**Hand-over: spiral dough mixer, 25 kg**

I visited a buying group of small bakeries and pizzerias in Brazil. They knead by hand or share one big machine, and want a floor-standing spiral mixer in each shop. We expect to sell 300 a year.

- **Batch:** 25 kg of dough, so at least 33 litres to the bowl's rim. The spiral turns at 160 to 220 rpm in fast and the bowl at 25 to 35 rpm. A slow speed runs at half that. The tool sweeps within 10 mm of wall and floor.
- **Loads:** 250 N of dough; 70 Nm at the spiral; 1,150 N sideways on it in stiff dough; 580 N on anything fixed in the dough's way.
- **Duty:** ten 15-minute batches a day, 300 days a year, ten years. The bowl is opened four times a batch.
- **Room:** a 550 mm gap between benches. Depth 1,100 mm with the cord, height 1,000 mm when shut, rim no higher than 700 mm for lifting dough out by hand. Mass 180 kg at most, for the delivery trolley.
- **Supply:** 220 V single-phase, 60 Hz, from a 20 A NBR 14136 socket.
- **Safety:** NR-12 applies, with start and stop controls at 25 V AC or less. An emergency stop must be in reach from either side. The baker must see the dough and add water while it runs. Openings in the guard are 20 mm at most. The drive must cut before the guard's front stands 30 mm over the rim. The guard opens 90 degrees or more, lifts with under 40 N and stays where it is left.
- **Surroundings:** flour dust and daily wet wiping. No grease may reach the dough.
- **Cost:** works cost of US$ 2,000 or less.

Our shop has turning, milling, grinding, broaching, welding, laser, punching, folding, rolling, metal spinning, wire bending and coating. Outside we can call on foundries, forges, press shops, die casters, gear cutters, extruders, and plastic and rubber moulders.

## Design

**What stiff dough does to the machine**

The side force sizes the structure. 1,150 N acts low in the bowl, well below the spiral's bearings, because nothing may support the tool from beneath. The duty comes to 10 × 0.25 h × 300 × 10 = 7,500 running hours and 120,000 guard lifts.

The 550 mm gap settles the plan. A bowl for 25 kg is about 450 mm across, and a 165 mm motor beside it makes over 610 mm. So the drive stands behind the bowl in a narrow column, and a head reaches forward over it.

**One motor for two spindles**

Bowl and spiral could each have a motor. That means a second motor and a second speed control, and the cost aim rules it out. I use one motor and an upright central shaft that feeds the spiral at the top and the bowl at the bottom.

The socket is single-phase and the baker wants two speeds. A frequency inverter with presets of 17.5 and 35 Hz gives both from a standard 2.2 kW three-phase motor. At 60 Hz even 220 rpm would need about 7.9:1 in the belt stage, a 393 mm pulley on a 50 mm one, and the head is only 330 mm wide inside. At 35 Hz the motor turns at about 1,010 rpm, and 268/50 gives 188 rpm. The price is less motor power and a slow cooling fan, so the motor has thermistors.

Standing on the head floor, a 305 mm motor would reach 1,050 mm, over the height limit. I hang it upright through an opening in that floor, and the head stays 126 mm deep. Its shaft is 230 mm behind the central one, which gives about 123 degrees of belt wrap. Another 100 mm would use up the depth allowance for only 18 degrees more. Three XPZ belts share 12.1 Nm / 0.025 m = 484 N. The motor swings on a rod, and a hook with two nuts tensions the belts.

From central shaft to spiral the ratio is 1:1 at 70 Nm. Even on 180 mm pulleys that nearly touch, the pull is 70 / 0.09 = 778 N. At the motor belts' load each, that takes five belts, 60 mm of the head's 119 mm inside height. One 08B chain on 24-tooth sprockets carries it as 70 / 0.0487 = 1.44 kN, on teeth 7.2 mm wide. A ball bearing on a slotted arm presses on the slack run.

Under the deck, three more belts run from a 50 mm pulley to a bought 315 mm one, so the bowl turns at 188 × 50/315 = 30 rpm. Belts that run flat keep the rim low. A jockey roller tensions them, so the central shaft stays upright. That shaft is 25 mm 42CrMo4, 700 mm long. If the bowl takes all the torque, I allow twice the effective pull, 5.2 kN, acting 42 mm from the lower bearing: about 140 MPa.

**Spiral, bar and bowl**

The spiral is 30 mm round 304 bar, pressed 33 mm into a hub and welded at the top end. At the hub's mouth its ground shank sees 1,150 × 153 / 2,606 = 68 MPa. Its shaft runs in two 6207 bearings 83 mm apart. The 35 mm journal sees 60 MPa at the shoulder. The lower bearing carries 1,150 × 309.5 / 83 = 4.3 kN. With the chain pulling the worst way, the upper one carries (1,150 × 226.5 + 1,440 × 124) / 83 = 5.3 kN, about 10,000 h at full speed.

Dough would climb and turn with the tool, so a fixed 35 mm bar stands beside it. At its plate it sees 580 × 297 / 4,209 = 41 MPa.

The bowl is spun from 1.5 mm 304. Deep drawing would need a press tool that 300 a year cannot pay for. An 11 mm disc, 295 mm across, backs the thin floor and takes the bolts, so no hole goes through to the dough. Two rubber-tyred rollers on the column back the wall where the spiral presses dough against it.

**A guard that stays up and cuts early**

A clear lid would need an opening for water, and it scratches. I use 5 mm stainless wire for twelve hoops, three ribs and two side frames, with 4 mm bars in the frames. The widest gap is 11 / sin 27° − 5 = 19.2 mm.

The guard swings 192 degrees and its weight changes sides on the way, so a gas spring would help in one half and fight in the other. An acetal brake grips a hub on the guard's shaft with about 6.6 Nm, against an estimated 3.7 Nm from the guard's weight. Lifting takes (6.6 + 3.7) / 0.415 = 25 N at the front. Two cams on the same shaft push two switches, each tripping at 1.3 degrees.

**Making 300 and putting them together**

The cabinet is 3 mm S235 sheet with 6 and 8 mm plates, laser cut, folded, rolled, MIG welded and powder coated. Cast sides with 8 mm walls would add more than 10 kg each, and patterns besides. The louvred rear cover is punched. The upper pulley and the bearing housings are sand cast and turned, which asks for draft and fillets. The two spindle shafts are turned and ground; the central one is ground from plain bar. The rubber feet are press moulded. Motor, inverter, bearings, belts, chain, switches and relays are bought.

Both spindles are built on the bench, so each shaft is pressed through one bearing at a time. The bowl's spindle drops into the deck and takes its pulley; the spiral's bolts up under the head. Then come the central shaft, its lower pulley and the belts; rollers, bowl and tools; motor and inverter; chain; switches, brake and guard; upper belts; panel and wiring; covers.

**Against the brief**

- Bowl volume: met, 38 litres.
- Speeds: met, 188 and 30 rpm in fast, half in slow.
- Sweep: met, about 5 mm from wall and floor. Under peak load I estimate up to 0.9 mm of bowl movement.
- Loads: 1,150 N on the spiral and 580 N on the bar are met by the stresses above: even doubled for notches, they stay under the 200 MPa or so that 304 stands in reversed bending. The welds at the bar's plate and the bowl shaft's flange must still be sized for fatigue. With that side force and 250 N of dough 100 mm off centre, the bowl's journal sees (1,150 × 120 + 250 × 100) / 4,209 = 39 MPa: met there. The seam between the disc and the bowl's 1.5 mm floor is more highly stressed, at an estimated 85 MPa, reversed up to 13.5 million times. A weld stands a range of about 40 MPa for that, not 170: missed until the floor is thicker or the disc wider, then to be tested. For 70 Nm, the motor's rating gives 65 Nm at the central shaft, shared with the bowl, so 70 Nm is missed as a steady load. As a short overload it is to be tested; a longer one needs a larger motor and inverter.
- Duty: met for the spiral's bearings, 10,000 h against 7,500. The life of the central shaft's lower bearing depends on the bowl's real share of the torque; to be tested. With all of it, 5.6 kN, it lasts about 1,500 h; above half, a larger bearing is needed. The guard's welds are close to their estimated limit for 120,000 lifts, so the brake spring must not be set shorter than 26 mm; to be tested.
- Width 453 mm, depth 998 mm with the cord, height 877 mm, rim 616 mm: all met. The guard swings up to about 1.25 m.
- Mass: met. The nominal figure is 131 kg, but I estimate 152 kg for the pieces as drawn, and that is also under 180; to be weighed.
- Supply: met, about 1.7 kW, or 13 A at a power factor of 0.6, through 16 A fuses.
- Opening angle, sight of the dough and water through the guard: met. Guard gaps: met as drawn, but 19.2 mm leaves only 0.8 mm for bending and welding, so the upper hoops need a closer pitch. Emergency stops: on both sides, but between benches each is 550 mm back in a 70 mm space; reach must be tried, and the buttons moved forward if it fails. Lifting force and holding: to be tested.
- Cut-off: the switches trip with the front an estimated 19 to 22 mm over the rim, inside the 30 allowed. Their contacts are only forced open at 31 to 34 mm. That matters if one welds shut, and then the other switch still cuts the drive at its own trip. To be tested on the thicker guard, which bends less but may need a stronger brake.
- Start and stop controls at 24 V AC: met. NR-12 as a whole: missed while a hand can press the guard onto the turning rim, and while flour and water can reach the chassis and the inverter; to be assessed once all three are changed.
- Flour dust, wet wiping and grease: sealed bearings, and lip seals at both spindles, but dust can enter by the louvres. The electrical chassis and the inverter are not closed against dust and water: missed until they are changed. The rest is to be tested.
- Cost: not shown until parts and shop hours are costed. The single motor, sheet without press tools, the spun bowl and standard bought units serve it.

I accept two weak spots. The central shaft's bearings are pressed on inside the cabinet. The chain tensioner is a bare bearing.

Two others must go. More than about 46 N laid on the guard's front presses it onto the rim, which turns and can nip a finger. The side frames and lower hoops need thicker wire, which also relieves the welds; its size has to be worked out, and the brake and lifting force with it. The electrical chassis is open inside the column, where flour and water could start a fire or give a shock. It needs a closed housing, sealed against both. The inverter would overheat in one, so it must be a sealed type that cools by its own outside fins; its fit in the column and the housing's warmth must still be checked.

The model that follows still has the thin guard, the open chassis and the fan-cooled inverter. I won't release it until all three are changed and the open points above settled.

design.py (build123d, millimetres) builds the pieces and their assembly, and ends with product, the parts list, where each made piece names the folder of its shop programs. Its other words: bodies: what moves as one, the first standing still; joins: how the copies of a body hold; joints: a tree, each at 0 in the pose drawn; holds_by: the pair that keeps a setting, or hand, or load; stops: copies that meet at the end of a range; couples: gears, screws, belts and cables; followers: pushed along until they touch; cables: drawn only; order: each copy with the way it comes from, and how far; show: about six seconds of the product at work; yearly: how many are made in a year; spec: the ratings, loads, sizes and flows of such a product. Part 1 of 3:

FILE: design.py
"""Spiral dough mixer for 25 kg: one motor turns the spiral by belts and chain, and the bowl by belts."""
from math import asin, atan2, cos, degrees, pi, radians, sin, sqrt, tan

from build123d import *

# The bowl turns about z; the cabinet stands behind it, along +x.

# Cabinet
SHEET, PLATE, THIN, FRONT_T = 3, 8, 1.5, 6
FOOT_H, DECK_Z, HEAD_Z, TOP_Z = 25, 309, 739, 865
HALF, FRONT, REAR, OPENING = 160, 242, 702, 138
SKIRT_R, SKIRT_RIM = 204, 12
HEAD_HALF, NOSE_R, NOSE_X, HEAD_FLANGE = 168, 170, 137, 15
INSIDE, UNDER_DECK, FLOOR_Z = HALF - SHEET, DECK_Z - PLATE, HEAD_Z + PLATE
SKIRT_SEAM = sqrt(SKIRT_R**2 - HALF**2)
NOSE_SEAM = NOSE_X - sqrt(NOSE_R**2 - HEAD_HALF**2)
SKIRT_SWEEP = 360 - 2 * degrees(asin(HALF / SKIRT_R))
NOSE_SWEEP = 2 * degrees(asin(HEAD_HALF / NOSE_R)) - 0.4
FOOT_L, FOOT_W, FOOT_WEB = 60, 40, 12
FRONT_FOOT, REAR_FOOT = (-68, 158), (663, 138)
COVER_HOLE = 7  # M6 weld nuts behind
GROMMET_HOLE, GROMMETS = 14, [(285, -135), (285, 135)]
CLIP_X, CLIP_Z, CLIPS = 257, 690, (-70, 0, 70)  # hold the safety loop clear of the central shaft

# Covers
LID_Z, LID_INSET, LID_SCREW_Z, BUMPER_X, BUMPER_H = TOP_Z + THIN, 9.2, 853, 348, 9
COVER_T, COVER_HALF, JOGGLE, JOGGLE_ANGLE = 1.2, 157, 2.5, 25
COVER_Z = (FOOT_H, HEAD_Z - 2)
COVER_SCREWS = [(side * 149, z) for side in (-1, 1) for z in (94, 387, 680)]
LOUVRE_L, LOUVRE_W, LOUVRE_H = 72, 16, 7
LOUVRE_PITCH, LOUVRE_COUNT, LOUVRE_Z = (90, 19), (3, 13), 545
GLAND, GLAND_HOLE, CORD_SLOT = (-115, 404), 16.2, 12
COVER_FACE = REAR + JOGGLE + COVER_T
CORD_D, CORD_BEND, CORD_END, CORD_TOP, PLUG_X, PLUG_Z = 10, 30, 660, 478, 761, 221

# Control panel, as (x, z) on the near side
PANEL, PANEL_SIZE, WINDOW, WINDOW_SIZE = (366, 508), (160, 372), (368, 507), (140, 342)
PANEL_SCREWS = [(367, 329), (367, 685)]
STOP_AT, BUTTON_AT, SELECTOR_AT, MAIN_AT = (325, 653), (326, 579), (331, 508), (339, 383)
EARTH_AT, RELAY_AT, RELAY_PITCH = (389, 360), (413, 388), 92
BUTTON_HOLE, NOTCH_W, NOTCH_TO = 22.5, 3.2, 12.9  # IEC 60947-5-1 mounting hole and its notch
WALL_X, CHASSIS_DEPTH, CHASSIS_Z = 433, 135, (345, 676)
CONTACTORS, SAFETY_RELAY, TRANSFORMER, FUSES = [(-110, 605), (-60, 605)], (-45, 500), (-70, 397), (-105, 495)
CONTACTOR_PITCH, SAFETY_PITCH, TRANSFORMER_PITCH, FUSE_PITCH = 92, 112, 90, 88
TRANSFORMER_SIZE = (78, 65, 62)  # EI 78 core: it pulls in both contactors at once
TRANSFORMER_TOP = TRANSFORMER[1] + TRANSFORMER_SIZE[1] / 2
INVERTER, INVERTER_PITCH = (560, 225), 162  # inside the near side
FRAME_EARTH = (84, 130)  # on the near rail, from the central shaft

# Bowl and rollers
BOWL_R, BOWL_Z, BOWL_H, BOWL_CORNER, CURL_R, CURL = 217, 349, 267, 35, 5.5, 285
DISC_D, DISC_T, DISC_HOLE = 295, 11, 22  # backs the bowl's thin floor; after welding its seam is dressed, and it is faced and bored true to the bowl
BOWL_FLANGE_D, BOWL_FLANGE_T, BOWL_FLANGE_SEAT, BOWL_PCD = 184, 9, 30, 164  # faced true to its shaft after welding
SERVICE_HOLE = 24  # in the deck, for a socket on each bowl bolt
ROLLER_D, ROLLER_W, ROLLER_Z, ROLLER_ANGLE, ROLLER_GAP = 40, 20, 553, 31, 24
TYRE_SQUEEZE = 0.5  # set in the brackets' slots
ROLLER_X, ROLLER_Y = ((BOWL_R + ROLLER_D / 2 - TYRE_SQUEEZE) * f(radians(ROLLER_ANGLE)) for f in (cos, sin))
BRACKET_Y, BRACKET_X, ROLLER_FOOT_T, ROLLER_BOLTS = 146, 184, 4, 60

# Guard
PIVOT_X, PIVOT_Z, GUARD_Y, WIRE, BAR_D, HUB_D, HUB_L = 135, 828, 177, 5, 4, 25, 15
GRILLE_X, GRILLE_KNEE, GRILLE_BACK, GRILLE_TOP, GRILLE_BEND = 125, 174, 243, 813, 8
GRILLE_BACK_Z = (653, 737)
TAIL_X, TAIL_LAP = GRILLE_X + WIRE + 0.1, 20  # where the frame is welded shut
BAR_X, BAR_PITCH = 138, 18
HOOP_COUNT, HOOP_TOP, HOOP_PITCH, RIB_ANGLE = 12, 745, 11, 28
DOME_START, DOME_SLOPE, DOME_KNEE, DOME_R = 40, 27, 5, 215  # the guard falls straight to its sixth hoop, then curves down
HOOP_LOW = HOOP_TOP - HOOP_PITCH * (HOOP_COUNT - 1)
KNOB_D, KNOB_FLANGE, KNOB_L, GUARD_OPEN = 22, 40, 36, 191.8
GUARD_SHAFT_D, BUSH_HOLE = 9.95, 12
SLOPE = atan2(GRILLE_TOP - GRILLE_BACK_Z[1], GRILLE_BACK - GRILLE_KNEE)
KNOB_AT = tuple(Vector(GRILLE_KNEE, GRILLE_TOP) + Vector(82, (KNOB_D + WIRE) / 2).rotate(Axis.Z, -degrees(SLOPE)))[:2]

# Interlock: each switch trips at 1.3 degrees of lift, with the guard's front about 20 mm over the rim, and is forced open at 3.1 degrees.
SWITCH_ANGLE, SWITCH_OUT, SWITCH_PITCH, SWITCH_W = -29, 38, 20, 30
PLUNGER_D, PLUNGER_ROLLER, PLUNGER_REACH, PLUNGER_TRAVEL = 8, 9.5, 30, 6  # EN 50047 form C
PLUNGER_OFFSET, PLUNGER_SET, SWITCH_MOUNT_T = 16, 1.2, 5  # the shut guard takes up 1.2 of the 2 mm to the trip
CAM_D, CAM_W, CAM_FLAT, CAM_LEAD, CAM_HUB, CAM_HUB_L, CROSS_PIN = 72, 8, 16, 30, 22, 32, 4
CAM_Y, CAM_PIN_Z = HEAD_HALF - SHEET - SWITCH_MOUNT_T - SWITCH_W / 2, CAM_W / 2 + 6
CROSS_HOLES = [(side * y, angle) for side in (-1, 1) for y, angle in ((GUARD_Y, 90), (CAM_Y - CAM_PIN_Z, SWITCH_ANGLE - CAM_LEAD))]
PLUNGER_AT = (CAM_FLAT + PLUNGER_ROLLER / 2 + PLUNGER_OFFSET * sin(radians(CAM_LEAD))) / cos(radians(CAM_LEAD))
SWITCH_AT = (PLUNGER_AT - PLUNGER_SET - PLUNGER_ROLLER / 2 + PLUNGER_REACH, PLUNGER_OFFSET)
SWITCH_HOLES, MOUNT_HOLES = ([tuple(Vector(PIVOT_X, PIVOT_Z) + Vector(x, y + side * SWITCH_PITCH / 2).rotate(Axis.Z, SWITCH_ANGLE))[:2] for side in (-1, 1)]
                             for x, y in ((SWITCH_OUT, 0), SWITCH_AT))
BRAKE_W, BRAKE_T, BRAKE_SCREW, BRAKE_SLIT, BRAKE_ROOT, BRAKE_NECK, BRAKE_SPRING_L = 60, 20, 20, 3, 40, 8, 26
BRAKE_FLOAT = 2  # the shaft finds its own height between the jaws, by this each way
BRAKE_Y = CAM_W / 2 + CAM_HUB_L - BRAKE_T / 2 - CAM_Y

# Shafts and bearings
SPIRAL_X, CENTRAL_X, MOTOR_X = 140, 328, 558
JOURNAL, SPINDLE_BORE, SPINDLE_W, JOURNAL_FILLET = 35, 72, 17, 1  # sealed ball bearing 6207
NECK_FILLET = 2  # where a spindle steps down to its keyed end, inside the last bearing
BORE, BEARING_D, BEARING_W = 25, 52, 18  # self-aligning bearing 2205 and idler 62205
FLOAT = 2.5  # the central shaft's lower bearing floats by this; a ring fills it at the upper one
SEAT, SLIP, SHOULDER_D, SHAFT_HOLE = BORE + 0.01, BORE - 0.02, 32, 46
JOURNAL_SEAT, SEAL_LAND, SEAL_D, SEAL_W = JOURNAL + 0.01, 42, 62, 8  # DIN 3760 shaft seals
CIRCLIP_D, CIRCLIP_T, CIRCLIP_GROOVE = 75, 2.5, 2.65  # DIN 472 for a 72 bore
HOUSING_SPAN, HOUSING_PCD, CARRIER_PCD, FLANGE_T, RING_L = 100, 112, 84, 12, PLATE + 1
HOUSING_SEAT, HOUSING_SPIGOT, HOUSING_SPIGOT_L = HOUSING_SPAN - RING_L, 86, 20
HOUSING_L, HOUSING_HOLE, BOWL_LIP = HOUSING_SEAT + SEAL_W + 2, HOUSING_SPIGOT + 0.5, PLATE + FLANGE_T - RING_L
TOOL_FLANGE_D, TOOL_FLANGE_T, TOOL_PCD, TOOL_REGISTER, TOOL_GAP, SPIGOT = 80, 10, 62, 45, 3, 3
KEY_W, KEY_H, KEY_FLOOR, SHORT_KEY, LONG_KEY = 8, 7, 8.5, 32, 50  # DIN 6885 A
WASHER_T, LOCK_T, END_GAP, END_THREAD = 5, 2.5, 0.5, 19
SPIRAL_FACE, BOWL_FACE = HEAD_Z - HOUSING_L - TOOL_GAP - TOOL_FLANGE_T, BOWL_Z - DISC_T
RAIL, RAIL_T, RAIL_Z, RAIL_BOLTS = 50, 5, 230, (80, 244)

# Belts and chain
# In fast the inverter gives 35 Hz: at 1010 rpm the spiral turns at 188 rpm with 65 Nm, and the bowl at 30 rpm.
LARGE_PD, MOTOR_PD, BOWL_PD, PINION_PD = 268, 50, 315, 50
GROOVES, GROOVE_PITCH, GROOVE_W, BELT_H = 3, 12, 8.5, 8  # ISO 4183 section SPZ
ABOVE_PITCH, BELOW_PITCH, RIM_W, PULLEY_L, PULLEY_HUB = 2, 9, 40, 60, 45
MOTOR_PULLEY_L, MOTOR_SCREW_Z, PINION_L, PINION_BORE, PINION_SCREW_Z = 61, 10, 58, 50, 45
JOCKEY, JOCKEY_RANGE, JOCKEY_D, JOCKEY_W, JOCKEY_HUB_L, JOCKEY_BOLT = (240, 47), (15, 93), 80, 50, 54, 12  # for 1286 to 1350 mm of belt
JOCKEY_BLOCK_W, JOCKEY_BLOCK_H, JOCKEY_BLOCK_Y, JACK_L, JACK_IN, LUG_Y = 36, 25, (-46, 18), 130, 16, -48
TEETH, CHAIN_PITCH, LINKS, TOOTH_W, SPROCKET_L, SPROCKET_D = 24, 12.7, 54, 7.2, 36, 102  # ISO 606 08B
PITCH_R, SEAT_R, FLANK, CHAIN_H, CHAIN_BEND = CHAIN_PITCH / 2 / sin(pi / TEETH), 4.35, 28, 11.8, 15
SPROCKET_Z = HEAD_Z + RING_L
CHAIN_Z, PULLEY_TOP = SPROCKET_Z + SPROCKET_L - TOOTH_W / 2, SPROCKET_Z + SPROCKET_L + PULLEY_L
PULLEY_LOW = UNDER_DECK - HOUSING_SEAT - PULLEY_L
PINION_TOP = PULLEY_LOW + RIM_W
CENTRAL_Z = PINION_TOP - PINION_BORE
CENTRAL_L = 700  # it ends inside the large pulley's hub
CENTRAL_KEYS = [(SPROCKET_Z + SPROCKET_L / 2 - CENTRAL_Z, SHORT_KEY), (CENTRAL_L - 3 - LONG_KEY / 2, LONG_KEY)]
CENTRAL_SEATS = (RAIL_Z - PLATE - FLOAT / 2 - BEARING_W - CENTRAL_Z, HEAD_Z - BEARING_W - CENTRAL_Z)
SET_COLLAR_D, SET_COLLAR_W, SET_COLLAR_PIN, FLAT_W, FLAT_DEPTH = 40, 16, 8, 12, 1.5
SET_COLLAR_Z = HEAD_Z - BEARING_W - RING_L - SET_COLLAR_W
FLAT_Z, CENTRAL_PIN_Z = PINION_BORE - PINION_SCREW_Z, SET_COLLAR_Z + SET_COLLAR_W / 2 - CENTRAL_Z
SPIRAL_SHAFT = (HEAD_Z - HOUSING_SEAT - SPIRAL_FACE, SPROCKET_L, SHORT_KEY)  # shoulder, hub length, key
BOWL_SHAFT = (BOWL_FACE - UNDER_DECK - RING_L, PULLEY_L, LONG_KEY)
IDLER_R = (BEARING_D + CHAIN_H) / 2
CHAIN_RUN = ((CENTRAL_X - SPIRAL_X) / 2 - (PITCH_R + IDLER_R) * sin(radians(CHAIN_BEND))) / cos(radians(CHAIN_BEND))
IDLER = ((SPIRAL_X + CENTRAL_X) / 2, (PITCH_R + IDLER_R) * cos(radians(CHAIN_BEND)) - CHAIN_RUN * sin(radians(CHAIN_BEND)))
IDLER_Z, ARM_T, ARM_SLOT, ARM_BOLTS = 771, 10, (36, 79), (42, 60)  # from the idler's axis; the slot takes up 2% of the chain's wear
CHAIN_PHASE = -degrees((CENTRAL_X - SPIRAL_X) / PITCH_R) % (360 / TEETH)

# Motor mount
MOTOR_H, MOTOR_HOLES, MOTOR_BA = 89, (124, 127), 70  # NEMA 56H foot
MOTOR_SHAFT, MOTOR_SHAFT_L, MOTOR_KEY_W, MOTOR_KEY_L, MOTOR_KEY_FLOOR, MOTOR_KEY_Z = 15.875, 47.6, 4.76, 35, 5.2, 22  # NEMA 56 shaft
MOTOR_Z = PULLEY_TOP - MOTOR_PULLEY_L
MOTOR_HOLES_Z = MOTOR_Z - MOTOR_BA - MOTOR_HOLES[1] / 2
MOUNT_T, MOUNT_X, MOUNT_Z, MOUNT_LIP = 4, (455, 678), (530, HEAD_Z - 3), 24
HINGE, HINGE_D, HINGE_L = (MOTOR_X, 120), 12, 235  # 10 degrees of swing take up 21 mm
HOOK, HOOK_Z, HOOK_D, HOOK_R, HOOK_SHANK, HOOK_LEG, HOOK_THREAD = (660, 142), 552, 12, 18, 68, 22, 66

# Tools
SPIRAL_D, SPIRAL_LEG, SPIRAL_HUB_L, SPIRAL_SUNK, SPIRAL_SOCKET = 30, 36, 42, 8, 29.8
SPIRAL_SHANK = SPIRAL_SOCKET + 0.03
SPIRAL_BENDS = [(0, 60, 48), (142, 124, 48), (66, 60, 60), *[(19, 60, 60)] * 3, (18, 126, 48)]  # turn, angle, radius
BREAKER_X, BREAKER_D, BREAKER_T, BREAKER_L = 38, 35, 12, 380
BREAKER_BOLTS = [(SPIRAL_X - (SPIRAL_X - BREAKER_X) * cos(radians(a)), (SPIRAL_X - BREAKER_X) * sin(radians(a))) for a in (-45, -22, 22, 45)]
COLLAR_R, COLLAR_H, COLLAR_SWEEP, TAB_ANGLE, TAB_HOLE = 213, 116, 104, 35, 20  # it ends 5 mm over the bowl's rim

UP, DOWN = (Align.CENTER, Align.CENTER, Align.MIN), (Align.CENTER, Align.CENTER, Align.MAX)
FLIP = Rot(180, 0, 0)


def area(x0, y0, x1, y1, radius=0, mode=Mode.ADD):
    """A rectangle between two corners, in the open sketch."""
    with Locations(((x0 + x1) / 2, (y0 + y1) / 2)):
        size = abs(x1 - x0), abs(y1 - y0)
        RectangleRounded(*size, radius, mode=mode) if radius else Rectangle(*size, mode=mode)


def holes(d, *places):
    """Round holes in the open sketch."""
    with Locations(*places):
        Circle(d / 2, mode=Mode.SUBTRACT)


def bolt_circle(pcd, x=0, count=4):
    return [(x + pcd / 2 * cos((2 * i + 1) * pi / count), pcd / 2 * sin((2 * i + 1) * pi / count)) for i in range(count)]


def folded(t, *corners, plane=Plane.XY):
    """The section of a sheet about its middle line, bent at an inside radius of one thickness."""
    with BuildSketch(plane) as section:
        with BuildLine():
            FilletPolyline(*corners, radius=1.5 * t)
        trace(line_width=t)
    return section.sketch


def turned(*corners, rounds=(), mode=Mode.ADD, axis=Axis.Z):
    """Revolves an outline of (diameter, height) about z or y; rounds are (corner's number, radius)."""
    with BuildSketch(Plane.XZ if axis == Axis.Z else Plane.XY) as outline:
        Polygon(*[(d / 2, z) for d, z in corners], align=None)
        for i, radius in rounds:
            fillet(outline.vertices().sort_by_distance((corners[i][0] / 2, corners[i][1], 0))[0], radius)
    revolve(outline.sketch, axis, mode=mode)


def rod(d, z0, z1, mode=Mode.ADD):
    with Locations((0, 0, (z0 + z1) / 2)):
        Cylinder(d / 2, abs(z1 - z0), mode=mode)


def cross_hole(d, z, start, end, angle=0):
    """A hole square to the z axis, between two distances from it."""
    with Locations(Pos(0, 0, z) * Rot(0, 0, angle) * Rot(0, 90, 0)):
        rod(d, start, end, Mode.SUBTRACT)


def block(x0, y0, z0, x1, y1, z1, mode=Mode.ADD):
    with Locations(((x0 + x1) / 2, (y0 + y1) / 2, (z0 + z1) / 2)):
        Box(abs(x1 - x0), abs(y1 - y0), abs(z1 - z0), mode=mode)


def hexagon(af, z0, z1, mode=Mode.ADD, y=0):
    with BuildSketch(Plane((0, y, z0))) as section:
        RegularPolygon(af / 2, 6, major_radius=False)
    extrude(section.sketch, z1 - z0, mode=mode)


def make_ring(bore, outside, length, edge=0):
    with BuildPart() as ring:
        rod(outside, 0, length)
        rod(bore, 0, length, Mode.SUBTRACT)
        if edge:
            chamfer(ring.edges().filter_by(GeomType.CIRCLE), edge)
    return ring.part


def make_wire(path, d):
    with BuildPart() as wire:
        with BuildSketch(Plane(path @ 0, z_dir=path % 0)):
            Circle(d / 2)
        sweep(path=path)
    return wire.part


# ---------------------------------------------------------------- cabinet

def make_side(side):
    """Cabinet side with its rear flange: -1 takes the control panel, +1 the second emergency stop."""
    y, x = side * (HALF - SHEET / 2), REAR - SHEET / 2
    with BuildPart() as wall:
        extrude(folded(SHEET, (SKIRT_SEAM, y), (x, y), (x, side * OPENING), plane=Plane.XY.offset(FOOT_H)), HEAD_Z - FOOT_H, dir=(0, 0, 1))
        with BuildSketch(Plane.XZ):
            area(0, DECK_Z - SHEET, FRONT, HEAD_Z)
            if side < 0:
                with Locations(WINDOW):
                    RectangleRounded(*WINDOW_SIZE, 2)
            with Locations(*(PANEL_SCREWS if side < 0 else [STOP_AT])):
                Circle((COVER_HOLE if side < 0 else BUTTON_HOLE) / 2)
        extrude(amount=HALF, both=True, mode=Mode.SUBTRACT)
        with Locations(Plane.YZ.offset(REAR)), Locations(*COVER_SCREWS):
            Hole(COVER_HOLE / 2, SHEET)
    return wall.part


def make_column_front():
    with BuildPart() as front:
        with BuildSketch():
            area(-INSIDE, DECK_Z, INSIDE, HEAD_Z)
            with Locations((0, ROLLER_Z)), GridLocations(2 * ROLLER_Y, ROLLER_BOLTS, 2, 2):
                Circle(6 / 2, mode=Mode.SUBTRACT)
        extrude(amount=FRONT_T)
    return front.part


def make_deck():
    with BuildPart() as deck:
        with BuildSketch():
            Circle(SKIRT_R - SHEET)
            area(SKIRT_SEAM - SHEET, -SKIRT_R, SKIRT_R, SKIRT_R, mode=Mode.SUBTRACT)
            area(0, -INSIDE, FRONT + 15, INSIDE)
            holes(HOUSING_HOLE, (0, 0))
            holes(SERVICE_HOLE, *bolt_circle(BOWL_PCD))
            holes(9, *bolt_circle(HOUSING_PCD))
        extrude(amount=PLATE)
    return deck.part


def make_shell(radius, t, height, sweep_angle):
    """A rolled sheet, open toward +x."""
    with BuildPart() as shell:
        with BuildSketch(Plane.XZ.rotated((0, 0, 180 - sweep_angle / 2))):
            area(radius - t, 0, radius, height)
        revolve(axis=Axis.Z, revolution_arc=sweep_angle)
    return shell.part


def make_skirt():
    return make_shell(SKIRT_R, SHEET, DECK_Z - FOOT_H, SKIRT_SWEEP)


def make_nose():
    return make_shell(NOSE_R, SHEET, TOP_Z - HEAD_Z, NOSE_SWEEP)


def make_skirt_rim():
    # The skirt's turned-in edge is a flat strip, welded on
    return make_shell(SKIRT_R - SHEET / 2, SKIRT_RIM, SHEET, SKIRT_SWEEP)


def make_nose_rim():
    # The nose's turned-in edge is a flat strip, welded in
    return make_shell(NOSE_R - SHEET, HEAD_FLANGE - SHEET, SHEET, NOSE_SWEEP - 1.6)


def head_plan(inset, rear, mode=Mode.ADD):
    """The head's outline, set in from its outer faces."""
    r, y = NOSE_R - inset, HEAD_HALF - inset
    x = NOSE_X - sqrt(r**2 - y**2)
    with BuildSketch() as plan:
        with BuildLine():
            ThreePointArc((x, y), (NOSE_X - r, 0), (x, -y))
            Polyline((x, -y), (rear, -y), (rear, y), (x, y))
        make_face()
    add(plan.sketch, mode=mode)


TAB_BOLTS = [tuple(Vector(COLLAR_R + TAB_HOLE, 0).rotate(Axis.Z, side * TAB_ANGLE))[:2] for side in (-1, 1)]


def make_head_floor():
    with BuildPart() as floor:
        with BuildSketch() as plan:
            head_plan(SHEET, REAR - SHEET)
            fillet(plan.vertices().group_by(Axis.X)[-1], 2 * SHEET)
            area(MOTOR_X - 105, -125, MOTOR_X + 110, 100, 20, Mode.SUBTRACT)
            holes(HOUSING_HOLE, (SPIRAL_X, 0))
            holes(SHAFT_HOLE, (CENTRAL_X, 0))
            holes(HINGE_D + 0.5, HINGE)
            holes(GROMMET_HOLE, *GROMMETS)
            holes(9, (PIVOT_X, BRAKE_Y))
            holes(8, *bolt_circle(HOUSING_PCD, SPIRAL_X), *bolt_circle(CARRIER_PCD, CENTRAL_X), *BREAKER_BOLTS, *TAB_BOLTS,
                  *[(IDLER[0], IDLER[1] + y) for y in ARM_BOLTS])
        extrude(amount=PLATE)
    return floor.part

def make_head_band(side):
    """Side of the head with its top flange. The near one (-1) goes on round the back, to a butt weld."""
    y, x, z = side * (HEAD_HALF - SHEET / 2), REAR - SHEET / 2, TOP_Z - SHEET / 2
    bend = 2 * SHEET
    with BuildPart() as band:
        extrude(folded(SHEET, (NOSE_SEAM, y), (x, y), (x, HEAD_HALF - 20), plane=Plane.XY.offset(HEAD_Z)), TOP_Z - bend - HEAD_Z, dir=(0, 0, 1))
        extrude(folded(SHEET, (y, HEAD_Z), (y, z), (side * (HEAD_HALF - HEAD_FLANGE), z), plane=Plane.YZ.offset(NOSE_SEAM)),
                REAR - bend - SHEET - NOSE_SEAM, dir=(1, 0, 0))
        with BuildSketch(Plane.XZ):
            for d, places in (BUSH_HOLE, [(PIVOT_X, PIVOT_Z)]), (4.5, SWITCH_HOLES), (9, [KNOB_AT]):
                with Locations(*places):
                    Circle(d / 2)
        extrude(amount=HEAD_HALF, both=True, mode=Mode.SUBTRACT)
        with Locations(Plane.YZ.offset(REAR)), Locations((0, LID_SCREW_Z)):
            Hole(COVER_HOLE / 2, SHEET)
    return band.part


def make_front_pad():
    with BuildPart() as pad:
        with BuildSketch():
            area(-FOOT_L, -FOOT_W / 2, FOOT_L / 2, 2 * FOOT_W)
            with Locations((-FRONT_FOOT[0], -FRONT_FOOT[1])):
                Circle(SKIRT_R - SHEET, mode=Mode.INTERSECT)
            holes(8, (0, 0))
        extrude(amount=PLATE)
    return pad.part


def make_foot_bar():
    with BuildPart() as bar:
        with BuildSketch():
            Rectangle(FOOT_L, 2 * INSIDE)
            holes(8, (0, -REAR_FOOT[1]), (0, REAR_FOOT[1]))
        extrude(amount=PLATE)
    return bar.part


def make_rail(x0, x1, *bores):
    with BuildPart() as rail:
        block(x0, 0, 0, x1, RAIL, RAIL)
        block(x0, RAIL_T, RAIL_T, x1, RAIL, RAIL, Mode.SUBTRACT)
        for x, y, d in bores:
            with Locations((x, INSIDE - y, RAIL_T)):
                Hole(d / 2, RAIL_T)
    return rail.part


def make_plate_rail():
    return make_rail(-65, 95, (*FRAME_EARTH, 5.5), *[(side * RAIL_BOLTS[0] / 2, RAIL_BOLTS[1] / 2, 9) for side in (-1, 1)])


def make_motor_rail():
    return make_rail(MOUNT_X[0] - 5, MOUNT_X[1] + 5, (*HINGE, HINGE_D + 0.5), (*HOOK, HOOK_D + 1))


def make_foot():
    with BuildPart() as foot:
        with BuildSketch(Plane.XY.offset(FOOT_H)):
            RectangleRounded(FOOT_L, FOOT_W, 5)
        extrude(amount=-FOOT_H, taper=1)
        turned((0, 0), (27, 0), (26, FOOT_H - FOOT_WEB), (8.5, FOOT_H - FOOT_WEB), (8.5, FOOT_H), (0, FOOT_H), mode=Mode.SUBTRACT)
    return foot.part


def make_top_cover():
    x, z, y = REAR + THIN / 2, LID_Z + THIN / 2, HEAD_HALF - LID_INSET
    with BuildPart() as cover:
        with BuildSketch(Plane.XY.offset(LID_Z)):
            head_plan(LID_INSET, REAR - 10)
            holes(6, (BUMPER_X, 0))
        extrude(amount=THIN)
        extrude(folded(THIN, (REAR - 10, z), (x, z), (x, LID_SCREW_Z - 8), plane=Plane.XZ), y, both=True)
        with Locations(Plane.YZ.offset(REAR + THIN)), Locations((0, LID_SCREW_Z)):
            Hole(7 / 2, THIN)
    return cover.part


def make_edging():
    """S profile: the lower lip grips the head's flange, the upper one holds the cover."""
    outer, inner = LID_INSET - 2.2, HEAD_FLANGE + 2
    with BuildPart() as edging:
        for z0, z1, near, far in ((TOP_Z - SHEET - 2, TOP_Z - SHEET, outer + 3, inner), (TOP_Z - SHEET, TOP_Z, HEAD_FLANGE, inner),
                                  (TOP_Z, LID_Z, outer, inner), (LID_Z, LID_Z + THIN, outer, outer + 2),
                                  (LID_Z + THIN, LID_Z + 2 * THIN, outer, HEAD_FLANGE)):
            with BuildSketch(Plane.XY.offset(z0)):
                head_plan(near, REAR - SHEET)
                head_plan(far, REAR, Mode.SUBTRACT)
            extrude(amount=z1 - z0)
    return edging.part


JOGGLE_Y = (OPENING + 3, OPENING + 3 - JOGGLE / tan(radians(JOGGLE_ANGLE)))


def make_rear_cover():
    low, high = COVER_T / 2, COVER_T / 2 + JOGGLE
    half = [(COVER_HALF, low), (JOGGLE_Y[0], low), (JOGGLE_Y[1], high)]
    l, w = LOUVRE_L / 2, LOUVRE_W / 2
    # The louvres' ends are the punch's plain slopes
    hood = ConvexPolyhedron([(s * x, y, z) for s in (-1, 1) for x, y, z in ((l, w, 0), (l, -w, 0), (l - LOUVRE_H, -w, LOUVRE_H))], align=None)
    with BuildPart() as cover:
        extrude(folded(COVER_T, *half, *[(-y, z) for y, z in half[::-1]], plane=Plane.XZ.offset(-COVER_Z[0])), COVER_Z[1] - COVER_Z[0], dir=(0, 1, 0))
        for z, mode in (JOGGLE + COVER_T, Mode.ADD), (JOGGLE, Mode.SUBTRACT):
            with Locations((0, LOUVRE_Z, z)), GridLocations(*LOUVRE_PITCH, *LOUVRE_COUNT):
                add(hood, mode=mode)
        with BuildSketch():
            with Locations(*COVER_SCREWS):
                Circle(7 / 2)
            with Locations(GLAND):
                Circle(GLAND_HOLE / 2)
            area(-COVER_HALF, GLAND[1] - CORD_SLOT / 2, GLAND[0], GLAND[1] + CORD_SLOT / 2)
        extrude(amount=JOGGLE + COVER_T, mode=Mode.SUBTRACT)
    return cover.part


RELAY_SCREWS = [(RELAY_AT[0], RELAY_AT[1] + side * RELAY_PITCH / 2) for side in (-1, 1)]
CHASSIS_UNITS = [(TRANSFORMER, TRANSFORMER_PITCH), (SAFETY_RELAY, SAFETY_PITCH), (FUSES, FUSE_PITCH), *[(place, CONTACTOR_PITCH) for place in CONTACTORS]]
CHASSIS_SCREWS = [(y, z + side * pitch / 2) for (y, z), pitch in CHASSIS_UNITS for side in (-1, 1)]


def make_panel():
    with BuildPart() as panel:
        with BuildSketch():
            with Locations(PANEL):
                RectangleRounded(*PANEL_SIZE, 10)
            holes(BUTTON_HOLE, STOP_AT, BUTTON_AT, SELECTOR_AT, MAIN_AT)
            for x, z in SELECTOR_AT, MAIN_AT:
                area(x - NOTCH_W / 2, z, x + NOTCH_W / 2, z + NOTCH_TO, mode=Mode.SUBTRACT)
            holes(7, *PANEL_SCREWS)
            holes(5.5, EARTH_AT)
            holes(4.5, *RELAY_SCREWS)
        extrude(amount=THIN)
    return panel.part


def make_chassis():
    x, z = WALL_X + THIN / 2, CHASSIS_Z[1] - THIN / 2
    with BuildPart() as chassis:
        extrude(folded(THIN, (WINDOW[0] - WINDOW_SIZE[0] / 2 + 4, z), (x, z), (x, CHASSIS_Z[0]), plane=Plane.XZ.offset(HALF)), CHASSIS_DEPTH, dir=(0, 1, 0))
        with Locations(Plane.YZ.offset(WALL_X + THIN)), Locations(*CHASSIS_SCREWS):
            Hole(4.5 / 2, THIN)
    return chassis.part


# ---------------------------------------------------------------- drive

def groove_slope(pitch_d):
    return tan(radians((34 if pitch_d <= 80 else 38) / 2))


def cut_grooves(pitch_d):
    slope = groove_slope(pitch_d)
    top, root = GROOVE_W / 2 + ABOVE_PITCH * slope, GROOVE_W / 2 - BELOW_PITCH * slope
    outside, floor = pitch_d + 2 * ABOVE_PITCH, pitch_d - 2 * BELOW_PITCH
    for z in GROOVE_Z:
        turned((outside, z - top), (outside, z + top), (floor, z + root), (floor, z - root), mode=Mode.SUBTRACT)


GROOVE_Z = [RIM_W / 2 + (i - (GROOVES - 1) / 2) * GROOVE_PITCH for i in range(GROOVES)]
KEYWAY = (KEY_W + 0.05, KEY_FLOOR + KEY_H + 0.3)  # DIN 6885, D10: width, and depth from the axis
MOTOR_KEYWAY = (MOTOR_KEY_W + 0.06, MOTOR_KEY_FLOOR + MOTOR_KEY_W + 0.3)
RIM_DEPTH, CAST_HUB, WEB_T, SPOKE_W = 16, 58, 12, 24


def cut_keyway(width, to, length):
    block(0, -width / 2, 0, to, width / 2, length, Mode.SUBTRACT)


def make_large_pulley(pitch_d=LARGE_PD):
    d, rim, mid = pitch_d + 2 * ABOVE_PITCH, pitch_d - 2 * RIM_DEPTH, RIM_W / 2
    a, b = mid - WEB_T / 2, mid + WEB_T / 2
    with BuildPart() as pulley:
        turned((BORE, 0), (CAST_HUB - 1, 0), (CAST_HUB, a), (rim, a), (rim + 1, 0), (d, 0), (d, RIM_W), (rim + 1, RIM_W),
               (rim, b), (CAST_HUB, b), (CAST_HUB - 1, RIM_W), (PULLEY_HUB, RIM_W), (PULLEY_HUB, PULLEY_L), (BORE, PULLEY_L),
               rounds=[(i, 4) for i in (2, 3, 8, 9)])
        with BuildSketch(Plane.XY.offset(mid), mode=Mode.PRIVATE) as windows:
            Circle(rim / 2 - 6)
            Circle(CAST_HUB / 2 + 6, mode=Mode.SUBTRACT)
            for angle in (0, 90):
                Rectangle(d, SPOKE_W, rotation=angle, mode=Mode.SUBTRACT)
            fillet(windows.vertices(), 8)
        for way in (1, -1):
            extrude(windows.sketch, way * WEB_T, taper=-3, mode=Mode.SUBTRACT)
        cut_grooves(pitch_d)
        cut_keyway(*KEYWAY, PULLEY_L)
    return pulley.part


def make_motor_pulley():
    with BuildPart() as pulley:
        add(make_ring(MOTOR_SHAFT, MOTOR_PD + 2 * ABOVE_PITCH, MOTOR_PULLEY_L, 0.5))
        cut_grooves(MOTOR_PD)
        cut_keyway(*MOTOR_KEYWAY, MOTOR_PULLEY_L)
        cross_hole(8, MOTOR_PULLEY_L - MOTOR_SCREW_Z, 0, MOTOR_PD)
    return pulley.part


def make_small_pulley():
    """Bolted to the shaft's end with its grooves next to the bearing; a set screw on a flat drives it."""
    with BuildPart() as pulley:
        add(make_ring(9, PINION_PD + 2 * ABOVE_PITCH, PINION_L, 0.5))
        turned((0, 0), (BORE + 1, 0), (BORE, 0.5), (BORE, PINION_BORE), (0, PINION_BORE), mode=Mode.SUBTRACT)
        cut_grooves(PINION_PD)
        cross_hole(8, PINION_SCREW_Z, 0, PINION_PD)
    return pulley.part


def make_sprocket():
    back, flank = SPROCKET_L - TOOTH_W, radians(FLANK)
    with BuildPart() as sprocket:
        turned((BORE, 0), (PULLEY_HUB - 1, 0), (PULLEY_HUB, 0.5), (PULLEY_HUB, back), (SPROCKET_D - 8, back), (SPROCKET_D, back + 1),
               (SPROCKET_D, SPROCKET_L - 1), (SPROCKET_D - 8, SPROCKET_L), (BORE, SPROCKET_L))
        with BuildSketch(mode=Mode.PRIVATE) as gap:
            Circle(SEAT_R)
            x, y = -SEAT_R * sin(flank), SEAT_R * cos(flank)
            Polygon((x, -y), (x + 8, -y - 8 * tan(flank)), (x + 8, y + 8 * tan(flank)), (x, y), align=None)
        for place in PolarLocations(PITCH_R, TEETH).locations:
            extrude(place * gap.sketch, SPROCKET_L, mode=Mode.SUBTRACT)
        cut_keyway(*KEYWAY, SPROCKET_L)
    return sprocket.part


def cut_key_seat(z, length):
    with BuildSketch(Plane.YZ.offset(KEY_FLOOR)) as seat:
        with Locations((0, z)):
            SlotOverall(length, KEY_W, rotation=90)
    extrude(seat.sketch, KEY_H, mode=Mode.SUBTRACT)


def cut_end_thread(z, way, axis=Axis.Z):
    """M8 in an end face, with the drill's depth and point."""
    deep = END_THREAD + 5
    turned((0, z), (8, z), (8, z + way * END_THREAD), (6.8, z + way * END_THREAD), (6.8, z + way * deep), (0, z + way * (deep + 2)), mode=Mode.SUBTRACT, axis=axis)


def shaft_length(shoulder, hub, key):
    return shoulder + HOUSING_SPAN + hub - END_GAP


def key_place(shoulder, hub, key):
    return shoulder + HOUSING_SPAN + hub / 2


def make_spindle(sizes, spigot, *head, rounds=()):
    """From its spigot: the head, the seal's land, the journal and the keyed end, with a fillet at each shoulder."""
    shoulder, end = sizes[0], shaft_length(*sizes)
    step = shoulder + HOUSING_SPAN - NECK_FILLET
    with BuildPart() as shaft:
        turned(*head, (SEAL_LAND, shoulder - 1), (SEAL_LAND - 1, shoulder), (JOURNAL_SEAT, shoulder), (JOURNAL_SEAT, step - 1), (JOURNAL - 1, step),
               (SLIP, step), (SLIP, end - 0.5), (SLIP - 1, end), (0, end), (0, -SPIGOT), (spigot - 1, -SPIGOT), (spigot, 0.5 - SPIGOT),
               rounds=[(len(head) + 2, JOURNAL_FILLET), (len(head) + 5, NECK_FILLET), *rounds])
        cut_key_seat(key_place(*sizes), sizes[2])
        cut_end_thread(end, -1)
    return shaft.part


def make_spiral_shaft():
    """In one piece with the flange that carries the spiral."""
    spigot = TOOL_REGISTER - 0.02
    with BuildPart() as shaft:
        add(make_spindle(SPIRAL_SHAFT, spigot, (spigot, 0), (TOOL_FLANGE_D - 1, 0), (TOOL_FLANGE_D, 0.5), (TOOL_FLANGE_D, TOOL_FLANGE_T),
                         (SEAL_LAND, TOOL_FLANGE_T), rounds=[(4, 2)]))
        with Locations(*bolt_circle(TOOL_PCD)):
            Hole(8 / 2, TOOL_FLANGE_T)
    return shaft.part


def make_bowl_shaft():
    """Its spigot stands out of the welded flange, and centres the bowl."""
    return make_spindle(BOWL_SHAFT, SLIP, (SLIP, 1), (BOWL_FLANGE_SEAT, 1), (BOWL_FLANGE_SEAT, BOWL_FLANGE_T), (SEAL_LAND, BOWL_FLANGE_T))


def make_flange(d, t, bore, hole):
    with BuildPart() as flange:
        with BuildSketch():
            Circle(d / 2)
            holes(bore, (0, 0))
            holes(hole, *bolt_circle(BOWL_PCD))
        extrude(amount=t)
    return flange.part


def make_bowl_flange():
    return make_flange(BOWL_FLANGE_D, BOWL_FLANGE_T, BOWL_FLANGE_SEAT + 0.2, 9)


def make_central_shaft():
    with BuildPart() as shaft:
        rod(SLIP, 0, CENTRAL_L)
        for z in CENTRAL_SEATS:
            rod(SEAT, z, z + BEARING_W)
        for z, length in CENTRAL_KEYS:
            cut_key_seat(z, length)
        block(BORE / 2 - FLAT_DEPTH, -BORE, FLAT_Z - FLAT_W / 2, BORE, BORE, FLAT_Z + FLAT_W / 2, Mode.SUBTRACT)
        cross_hole(SET_COLLAR_PIN, CENTRAL_PIN_Z, -BORE, BORE)
        cut_end_thread(0, 1)
        cut_end_thread(CENTRAL_L, -1)
    return shaft.part


SPINDLE_HOUSING = dict(flange=132, body=88, length=HOUSING_L, pcd=HOUSING_PCD, hole=9, spigot=HOUSING_SPIGOT_L, corner=2,
                       low=SEAL_D, high=SPINDLE_BORE, seat=-HOUSING_SEAT, groove=RING_L)
# It stands on the deck, so that the bowl's spindle is pressed together on the bench and dropped in whole.
BOWL_HOUSING = dict(flange=132, body=HOUSING_SPIGOT, length=HOUSING_L + PLATE + FLANGE_T, pcd=HOUSING_PCD, hole=8, spigot=0, corner=0,
                    low=SPINDLE_BORE, high=SEAL_D, seat=-BOWL_LIP, groove=-BOWL_LIP - HOUSING_SPAN - CIRCLIP_T)
BEARING_CARRIER = dict(flange=106, body=62, length=BEARING_W + FLOAT + 6, pcd=CARRIER_PCD, hole=9, spigot=0, corner=2,
                       low=45, high=BEARING_D, seat=-BEARING_W - FLOAT, groove=None)


def make_housing(flange, body, length, pcd, hole, spigot, corner, low, high, seat, groove):
    """Bolted to a plate; its low and high bores meet at the seat. A spindle's housing has a register through that plate,
    a lip with the seal toward the shaft's head, and a circlip at the drive's end, where the bearings go in."""
    top = [(HOUSING_SPIGOT - 2, spigot), (HOUSING_SPIGOT, spigot - 1), (HOUSING_SPIGOT, 0)] if spigot else []
    with BuildPart() as housing:
        turned((flange - 1, 0), (flange, -0.5), (flange, -FLANGE_T), (body, -FLANGE_T), (body, 1 - length), (body - 2, -length), (low + 1, -length),
               (low, 0.5 - length), (low, seat), (high, seat), (high, spigot - 0.5), (high + 1, spigot), *top, rounds=[(3, corner)] if corner else [])
        if groove:
            rod(CIRCLIP_D, groove, groove + CIRCLIP_GROOVE, Mode.SUBTRACT)
        with Locations(*bolt_circle(pcd)):
            Hole(hole / 2, FLANGE_T)
    return housing.part


def make_inner_spacer():
    return make_ring(JOURNAL + 0.5, SEAL_LAND, HOUSING_SPAN - 2 * SPINDLE_W, 0.3)


def make_outer_spacer():
    return make_ring(SPINDLE_BORE - 7, SPINDLE_BORE - 0.2, HOUSING_SPAN - 2 * SPINDLE_W, 0.3)


def make_distance_ring():
    return make_ring(BORE + 0.5, SHOULDER_D, RING_L, 0.3)


def make_end_washer():
    return make_ring(9, SHOULDER_D, WASHER_T)


def make_bearing_plate():
    """Bolted with the central shaft upright; the bowl belts' jockey slides in the slot of its tongue."""
    x, (near, far) = JOCKEY[0] - CENTRAL_X, JOCKEY_RANGE
    with BuildPart() as plate:
        with BuildSketch():
            RectangleRounded(130, RAIL_BOLTS[1] + 30, 8)
            area(x - 20, LUG_Y - 10, 0, far + 19, 8)
            holes(SHAFT_HOLE, (0, 0))
            holes(8, *bolt_circle(CARRIER_PCD))
            with GridLocations(*RAIL_BOLTS, 2, 2):
                Circle(10 / 2, mode=Mode.SUBTRACT)
            with Locations((x, (near + far) / 2)):
                SlotCenterToCenter(far - near, JOCKEY_BOLT + 1, rotation=90, mode=Mode.SUBTRACT)
        extrude(amount=PLATE)
    return plate.part


def make_jockey_block():
    """Drawn along by the jack screw, and then clamped by the jockey's own bolt."""
    x, z = JOCKEY_BLOCK_W / 2, JOCKEY_BLOCK_H / 2
    with BuildPart() as slider:
        block(-x, JOCKEY_BLOCK_Y[0], -z, x, JOCKEY_BLOCK_Y[1], z)
        Hole((JOCKEY_BOLT + 0.5) / 2)
        cut_end_thread(JOCKEY_BLOCK_Y[0], 1, Axis.Y)
    return slider.part


def make_jockey_lug():
    with BuildPart() as lug:
        with BuildSketch():
            Rectangle(JOCKEY_BLOCK_W, JOCKEY_BLOCK_H)
            holes(9, (0, 0))
        extrude(amount=PLATE)
    return lug.part


def make_tensioner_arm():
    with BuildPart() as arm:
        with BuildSketch():
            area(-18, -18, 18, ARM_SLOT[1] + 13, 12)
            holes(8, (0, 0))
            with Locations((0, sum(ARM_SLOT) / 2)):
                SlotCenterToCenter(ARM_SLOT[1] - ARM_SLOT[0], 9, rotation=90, mode=Mode.SUBTRACT)
        extrude(amount=ARM_T)
    return arm.part


def make_idler_post():
    shoulder = IDLER_Z - FLOOR_Z - ARM_T
    top = shoulder + BEARING_W - END_GAP
    with BuildPart() as post:
        turned((9, 0), (SHOULDER_D - 1, 0), (SHOULDER_D, 0.5), (SHOULDER_D, shoulder), (SLIP, shoulder), (SLIP, top - 0.5), (SLIP - 1, top), (9, top))
    return post.part

def make_motor_bracket():
    y, low, high = MOTOR_H + MOUNT_T / 2, MOUNT_Z[0] + MOUNT_T / 2, MOUNT_Z[1] - MOUNT_T / 2
    deep, lip = HINGE[1] + 19, MOTOR_H + MOUNT_LIP
    with BuildPart() as bracket:
        extrude(folded(MOUNT_T, (deep, low), (y, low), (y, high), (deep, high), plane=Plane.YZ.offset(MOUNT_X[0])), MOUNT_X[1] - MOUNT_X[0], dir=(1, 0, 0))
        with BuildSketch():
            for way, end in zip((-1, 1), MOUNT_X):
                Polygon((HINGE[0] + 20 * way, deep), (HINGE[0] + 80 * way, lip), (end, lip), (end, deep), align=None)
            with Locations(HINGE):
                Circle((HINGE_D + 0.5) / 2)
        extrude(amount=HEAD_Z, mode=Mode.SUBTRACT)
        with BuildSketch(Plane.XZ):
            with Locations((MOTOR_X, MOTOR_HOLES_Z)), GridLocations(*MOTOR_HOLES, 2, 2):
                SlotOverall(14, 9, rotation=90)
            with Locations((HOOK[0], HOOK_Z)):
                Circle(HOOK_D / 2 + 1)
        extrude(amount=-deep, mode=Mode.SUBTRACT)
    return bracket.part


HINGE_HEAD = (18, 4)


def make_pivot_rod():
    with BuildPart() as pin:
        rod(HINGE_D, -HINGE_L, 0)
        rod(HINGE_HEAD[0], 0, HINGE_HEAD[1])
    return pin.part


def make_tension_hook():
    with BuildLine() as path:
        FilletPolyline((0, -HOOK_SHANK - HOOK_R, 0), (0, 0, 0), (0, 0, -HOOK_LEG - HOOK_R), radius=HOOK_R)
    return make_wire(path.wire(), HOOK_D)


# ---------------------------------------------------------------- bowl and tools

def make_bowl():
    with BuildPart() as bowl:
        with BuildSketch(Plane.XZ):
            with BuildLine():
                floor = Line((0, THIN / 2), (BOWL_R - BOWL_CORNER, THIN / 2))
                corner = JernArc(floor @ 1, floor % 1, BOWL_CORNER - THIN / 2, 90)
                wall = Line(corner @ 1, (BOWL_R - THIN / 2, BOWL_H - CURL_R))
                JernArc(wall @ 1, wall % 1, CURL_R - THIN / 2, -CURL)
            trace(line_width=THIN)
        revolve(axis=Axis.Z)
    return bowl.part


def make_bowl_disc():
    with BuildPart() as disc:
        add(make_flange(DISC_D, DISC_T, DISC_HOLE, 8))
        rod(BORE, 0, SPIGOT + 1, Mode.SUBTRACT)
    return disc.part


def make_spiral():
    """A ground shank, a bend out to the coil, the right-handed coil, and a tail that sweeps the floor."""
    # It is formed hot round a mandrel and trued in a gauge
    at = Plane((0, 0, -SPIRAL_LEG), x_dir=(1, 0, 0), z_dir=(0, 0, -1))
    with BuildPart() as spiral:
        turned((0, 0), (SPIRAL_SHANK, 0), (SPIRAL_SHANK, 1.5 - SPIRAL_LEG), (SPIRAL_D, -SPIRAL_LEG), (0, -SPIRAL_LEG))
        for turn, angle, radius in SPIRAL_BENDS:
            at = Plane(at.location * Rot(0, 0, turn))
            with BuildSketch(at):
                Circle(SPIRAL_D / 2)
            revolve(axis=Axis(at.origin + radius * at.x_dir, at.y_dir), revolution_arc=angle)
            at = Plane(at.location * Pos(radius, 0, 0) * Rot(0, angle, 0) * Pos(-radius, 0, 0))
    return spiral.part


def make_spiral_hub():
    """The shank is pressed into the long socket, which takes its bending, and is welded only at its top end."""
    floor, end = -SPIGOT - 1, -SPIRAL_HUB_L
    with BuildPart() as hub:
        turned((TOOL_REGISTER, 0), (TOOL_FLANGE_D - 1, 0), (TOOL_FLANGE_D, -0.5), (TOOL_FLANGE_D, -FLANGE_T), (44, -FLANGE_T), (38, end + 1), (36, end),
               (SPIRAL_SOCKET + 1, end), (SPIRAL_SOCKET, end + 1), (SPIRAL_SOCKET, floor), (TOOL_REGISTER, floor), rounds=[(4, 2)])
        with Locations(*bolt_circle(TOOL_PCD)):
            Hole(9 / 2, FLANGE_T)
    return hub.part


def make_breaker_plate():
    with BuildPart() as plate:
        with BuildSketch() as plan:
            with BuildLine():
                CenterArc((SPIRAL_X, 0), SPIRAL_X - BREAKER_X, 180 - 56, 2 * 56)
            trace(line_width=64)
            fillet(plan.vertices(), 6)
            holes(BREAKER_D + 0.4, (BREAKER_X, 0))
            holes(9, *BREAKER_BOLTS)
        extrude(amount=BREAKER_T)
    return plate.part


def make_breaker_bar():
    with BuildPart() as bar:
        rod(BREAKER_D, -BREAKER_L, 0)
    return bar.part


def make_collar():
    return make_shell(COLLAR_R, THIN, COLLAR_H, COLLAR_SWEEP)


def make_collar_tab():
    with BuildPart() as tab:
        extrude(folded(SHEET, (SHEET / 2, -45), (SHEET / 2, -SHEET / 2), (TAB_HOLE + 12, -SHEET / 2), plane=Plane.XZ), 12, both=True)
        with Locations((TAB_HOLE, 0, 0)):
            Hole(9 / 2, SHEET)
    return tab.part


def make_roller_bracket():
    """A channel about the roller's axis, with its web on the outside."""
    web, z = ROLLER_Y - BRACKET_Y + SHEET / 2, (ROLLER_GAP + SHEET) / 2
    front, back, lip = BRACKET_X - ROLLER_X, FRONT - ROLLER_FOOT_T - ROLLER_X, 13
    with BuildPart() as bracket:
        extrude(folded(SHEET, (lip, -z), (web, -z), (web, z), (lip, z), plane=Plane.YZ.offset(front)), back - front, dir=(1, 0, 0))
        with BuildSketch():
            Polygon((front, web + 14), (-4, lip), (front, lip), align=None)
            Circle(9 / 2)
        extrude(amount=ROLLER_GAP, both=True, mode=Mode.SUBTRACT)
    return bracket.part


def make_roller_foot():
    with BuildPart() as foot:
        with BuildSketch():
            RectangleRounded(2 * (BRACKET_Y - ROLLER_Y) + 8, ROLLER_BOLTS + 22, 5)
            with GridLocations(0, ROLLER_BOLTS, 1, 2):
                SlotOverall(18, 6.6, mode=Mode.SUBTRACT)
        extrude(amount=ROLLER_FOOT_T)
    return foot.part


# ---------------------------------------------------------------- guard

def hoop_circle(i):
    """Centre and radius of a hoop that runs from one grille to the other."""
    slope, drop = radians(DOME_SLOPE), max(0, i - DOME_KNEE) * HOOP_PITCH
    reach = DOME_START + min(i, DOME_KNEE) * HOOP_PITCH / tan(slope) + sqrt(DOME_R**2 - (DOME_R * cos(slope) - drop) ** 2) - DOME_R * sin(slope)
    centre = (GRILLE_X**2 + GUARD_Y**2 - reach**2) / (2 * (GRILLE_X + reach))
    return centre, centre + reach


def hoop_path(i):
    centre, radius = hoop_circle(i)
    start = degrees(atan2(GUARD_Y, GRILLE_X - centre) + (WIRE / 2 + 0.05) / radius)
    return Wire([CenterArc((centre, 0), radius, start, 360 - 2 * start)])


def rib_path(angle):
    """Under the hoops, on a ray from the nose's centre."""
    def crossing(i):
        centre, radius = hoop_circle(i)
        ray = Vector(NOSE_X - centre, 0).rotate(Axis.Z, angle)
        return Vector(-ray.X - sqrt(radius**2 - ray.Y**2), 0, HOOP_TOP - i * HOOP_PITCH)

    def under(i):
        """Where the rib's middle passes beneath hoop i, square to both wires."""
        centre, _ = hoop_circle(i)
        way = (crossing(i + 0.01) - crossing(i - 0.01)).normalized()
        outward = crossing(i) + Vector(NOSE_X - centre, 0).rotate(Axis.Z, angle)
        square, down = way.cross(Vector(-outward.Y, outward.X)).normalized(), way.rotate(Axis.Y, -90)
        return crossing(i) + down * ((WIRE + 0.03) / abs(square.dot(down)))

    runs = [ThreePointArc(under(-0.1), under(2), under(DOME_KNEE)) if angle else Line(under(-0.1), under(DOME_KNEE))]
    for i in (DOME_KNEE + 3, HOOP_COUNT - 1):
        runs.append(TangentArc(runs[-1] @ 1, under(i), tangent=runs[-1] % 1))
    return Wire([*runs, Line(runs[-1] @ 1, runs[-1] @ 1 + 2 * (runs[-1] % 1))])


def grille_path():
    """A closed frame: its tail turns up beside the front leg and is TIG welded to it along both sides, so that the bars brace the leg."""
    with BuildLine() as path:
        FilletPolyline((GRILLE_X, HOOP_LOW - WIRE / 2), (GRILLE_X, GRILLE_TOP), (GRILLE_KNEE, GRILLE_TOP), (GRILLE_BACK, GRILLE_BACK_Z[1]),
                       (GRILLE_BACK, GRILLE_BACK_Z[0]), (GRILLE_KNEE, HOOP_LOW), (TAIL_X, HOOP_LOW), (TAIL_X, HOOP_LOW + GRILLE_BEND + TAIL_LAP), radius=GRILLE_BEND)
    return path.wire()


def bar_ends(i):
    """x, bottom and top of an upright bar of the grille."""
    x = BAR_X + i * BAR_PITCH
    share = max(0, (x - GRILLE_KNEE) / (GRILLE_BACK - GRILLE_KNEE))
    return x, HOOP_LOW + share * (GRILLE_BACK_Z[0] - HOOP_LOW) - 1, GRILLE_TOP + share * (GRILLE_BACK_Z[1] - GRILLE_TOP) + 1


def make_hoop(i):
    return make_wire(hoop_path(i), WIRE)


def make_rib(angle):
    return make_wire(rib_path(angle), WIRE)


def make_grille_frame():
    return make_wire(grille_path(), WIRE)


def make_grille_bar(i):
    _, low, high = bar_ends(i)
    with BuildPart() as bar:
        rod(BAR_D, 0, high - low)
    return bar.part


def make_guard_hub():
    with BuildPart() as hub:
        add(make_ring(10, HUB_D, HUB_L, 0.5))
        cross_hole(6, HUB_L / 2, 0, HUB_D)
    return hub.part


def make_guard_shaft():
    """Cross holes take the hub screws' dog points and the cams' pins, and so set the cams to the guard."""
    with BuildPart() as shaft:
        Cylinder(GUARD_SHAFT_D / 2, 2 * GUARD_Y + HUB_L)
        chamfer(shaft.edges().filter_by(GeomType.CIRCLE), 0.5)
        for z, angle in CROSS_HOLES:
            cross_hole(CROSS_PIN, z, -GUARD_SHAFT_D, GUARD_SHAFT_D, angle)
    return shaft.part


def make_guard_brake():
    """Two jaws on the near cam's hub. A spring of 1000 N follows their wear and creep, and keeps 6.6 Nm of drag against the guard's 3.7.
    The jaws are flat and their necks bend, so the brake is no third bearing."""
    axis = PIVOT_Z - FLOOR_Z
    with BuildPart() as brake:
        with BuildSketch(Plane.XZ):
            area(-BRAKE_W / 2, 0, BRAKE_W / 2, axis + BRAKE_SCREW + 12)
            with Locations((0, axis)):
                SlotCenterToCenter(2 * BRAKE_FLOAT, CAM_HUB + 0.1, rotation=90, mode=Mode.SUBTRACT)
            area(-BRAKE_SLIT / 2, axis - BRAKE_ROOT, BRAKE_SLIT / 2, axis + 2 * BRAKE_SCREW, mode=Mode.SUBTRACT)
            with Locations((0, axis - BRAKE_ROOT)):
                SlotOverall(BRAKE_W - 2 * BRAKE_NECK, 2 * BRAKE_NECK, mode=Mode.SUBTRACT)
        extrude(amount=BRAKE_T / 2, both=True)
        cross_hole(9, axis + BRAKE_SCREW, -BRAKE_W, BRAKE_W)
        cut_end_thread(0, 1)
    return brake.part


def make_cam():
    """With the guard shut the roller stands at the very end of the flat; at every other angle the rim holds it in."""
    face, top = CAM_W / 2, CAM_W / 2 + CAM_HUB_L
    with BuildPart() as cam:
        turned((11, -face), (CAM_D - 1, -face), (CAM_D, 0.5 - face), (CAM_D, face - 0.5), (CAM_D - 1, face), (CAM_HUB, face), (CAM_HUB, top - 0.5),
               (CAM_HUB - 1, top), (11, top), (10, top - 0.5), (10, 0.5 - face))
        block(CAM_FLAT, -CAM_D, -face, CAM_D, CAM_D, face, Mode.SUBTRACT)
        cross_hole(CROSS_PIN, CAM_PIN_Z, -CAM_HUB, CAM_HUB)
    return cam.part
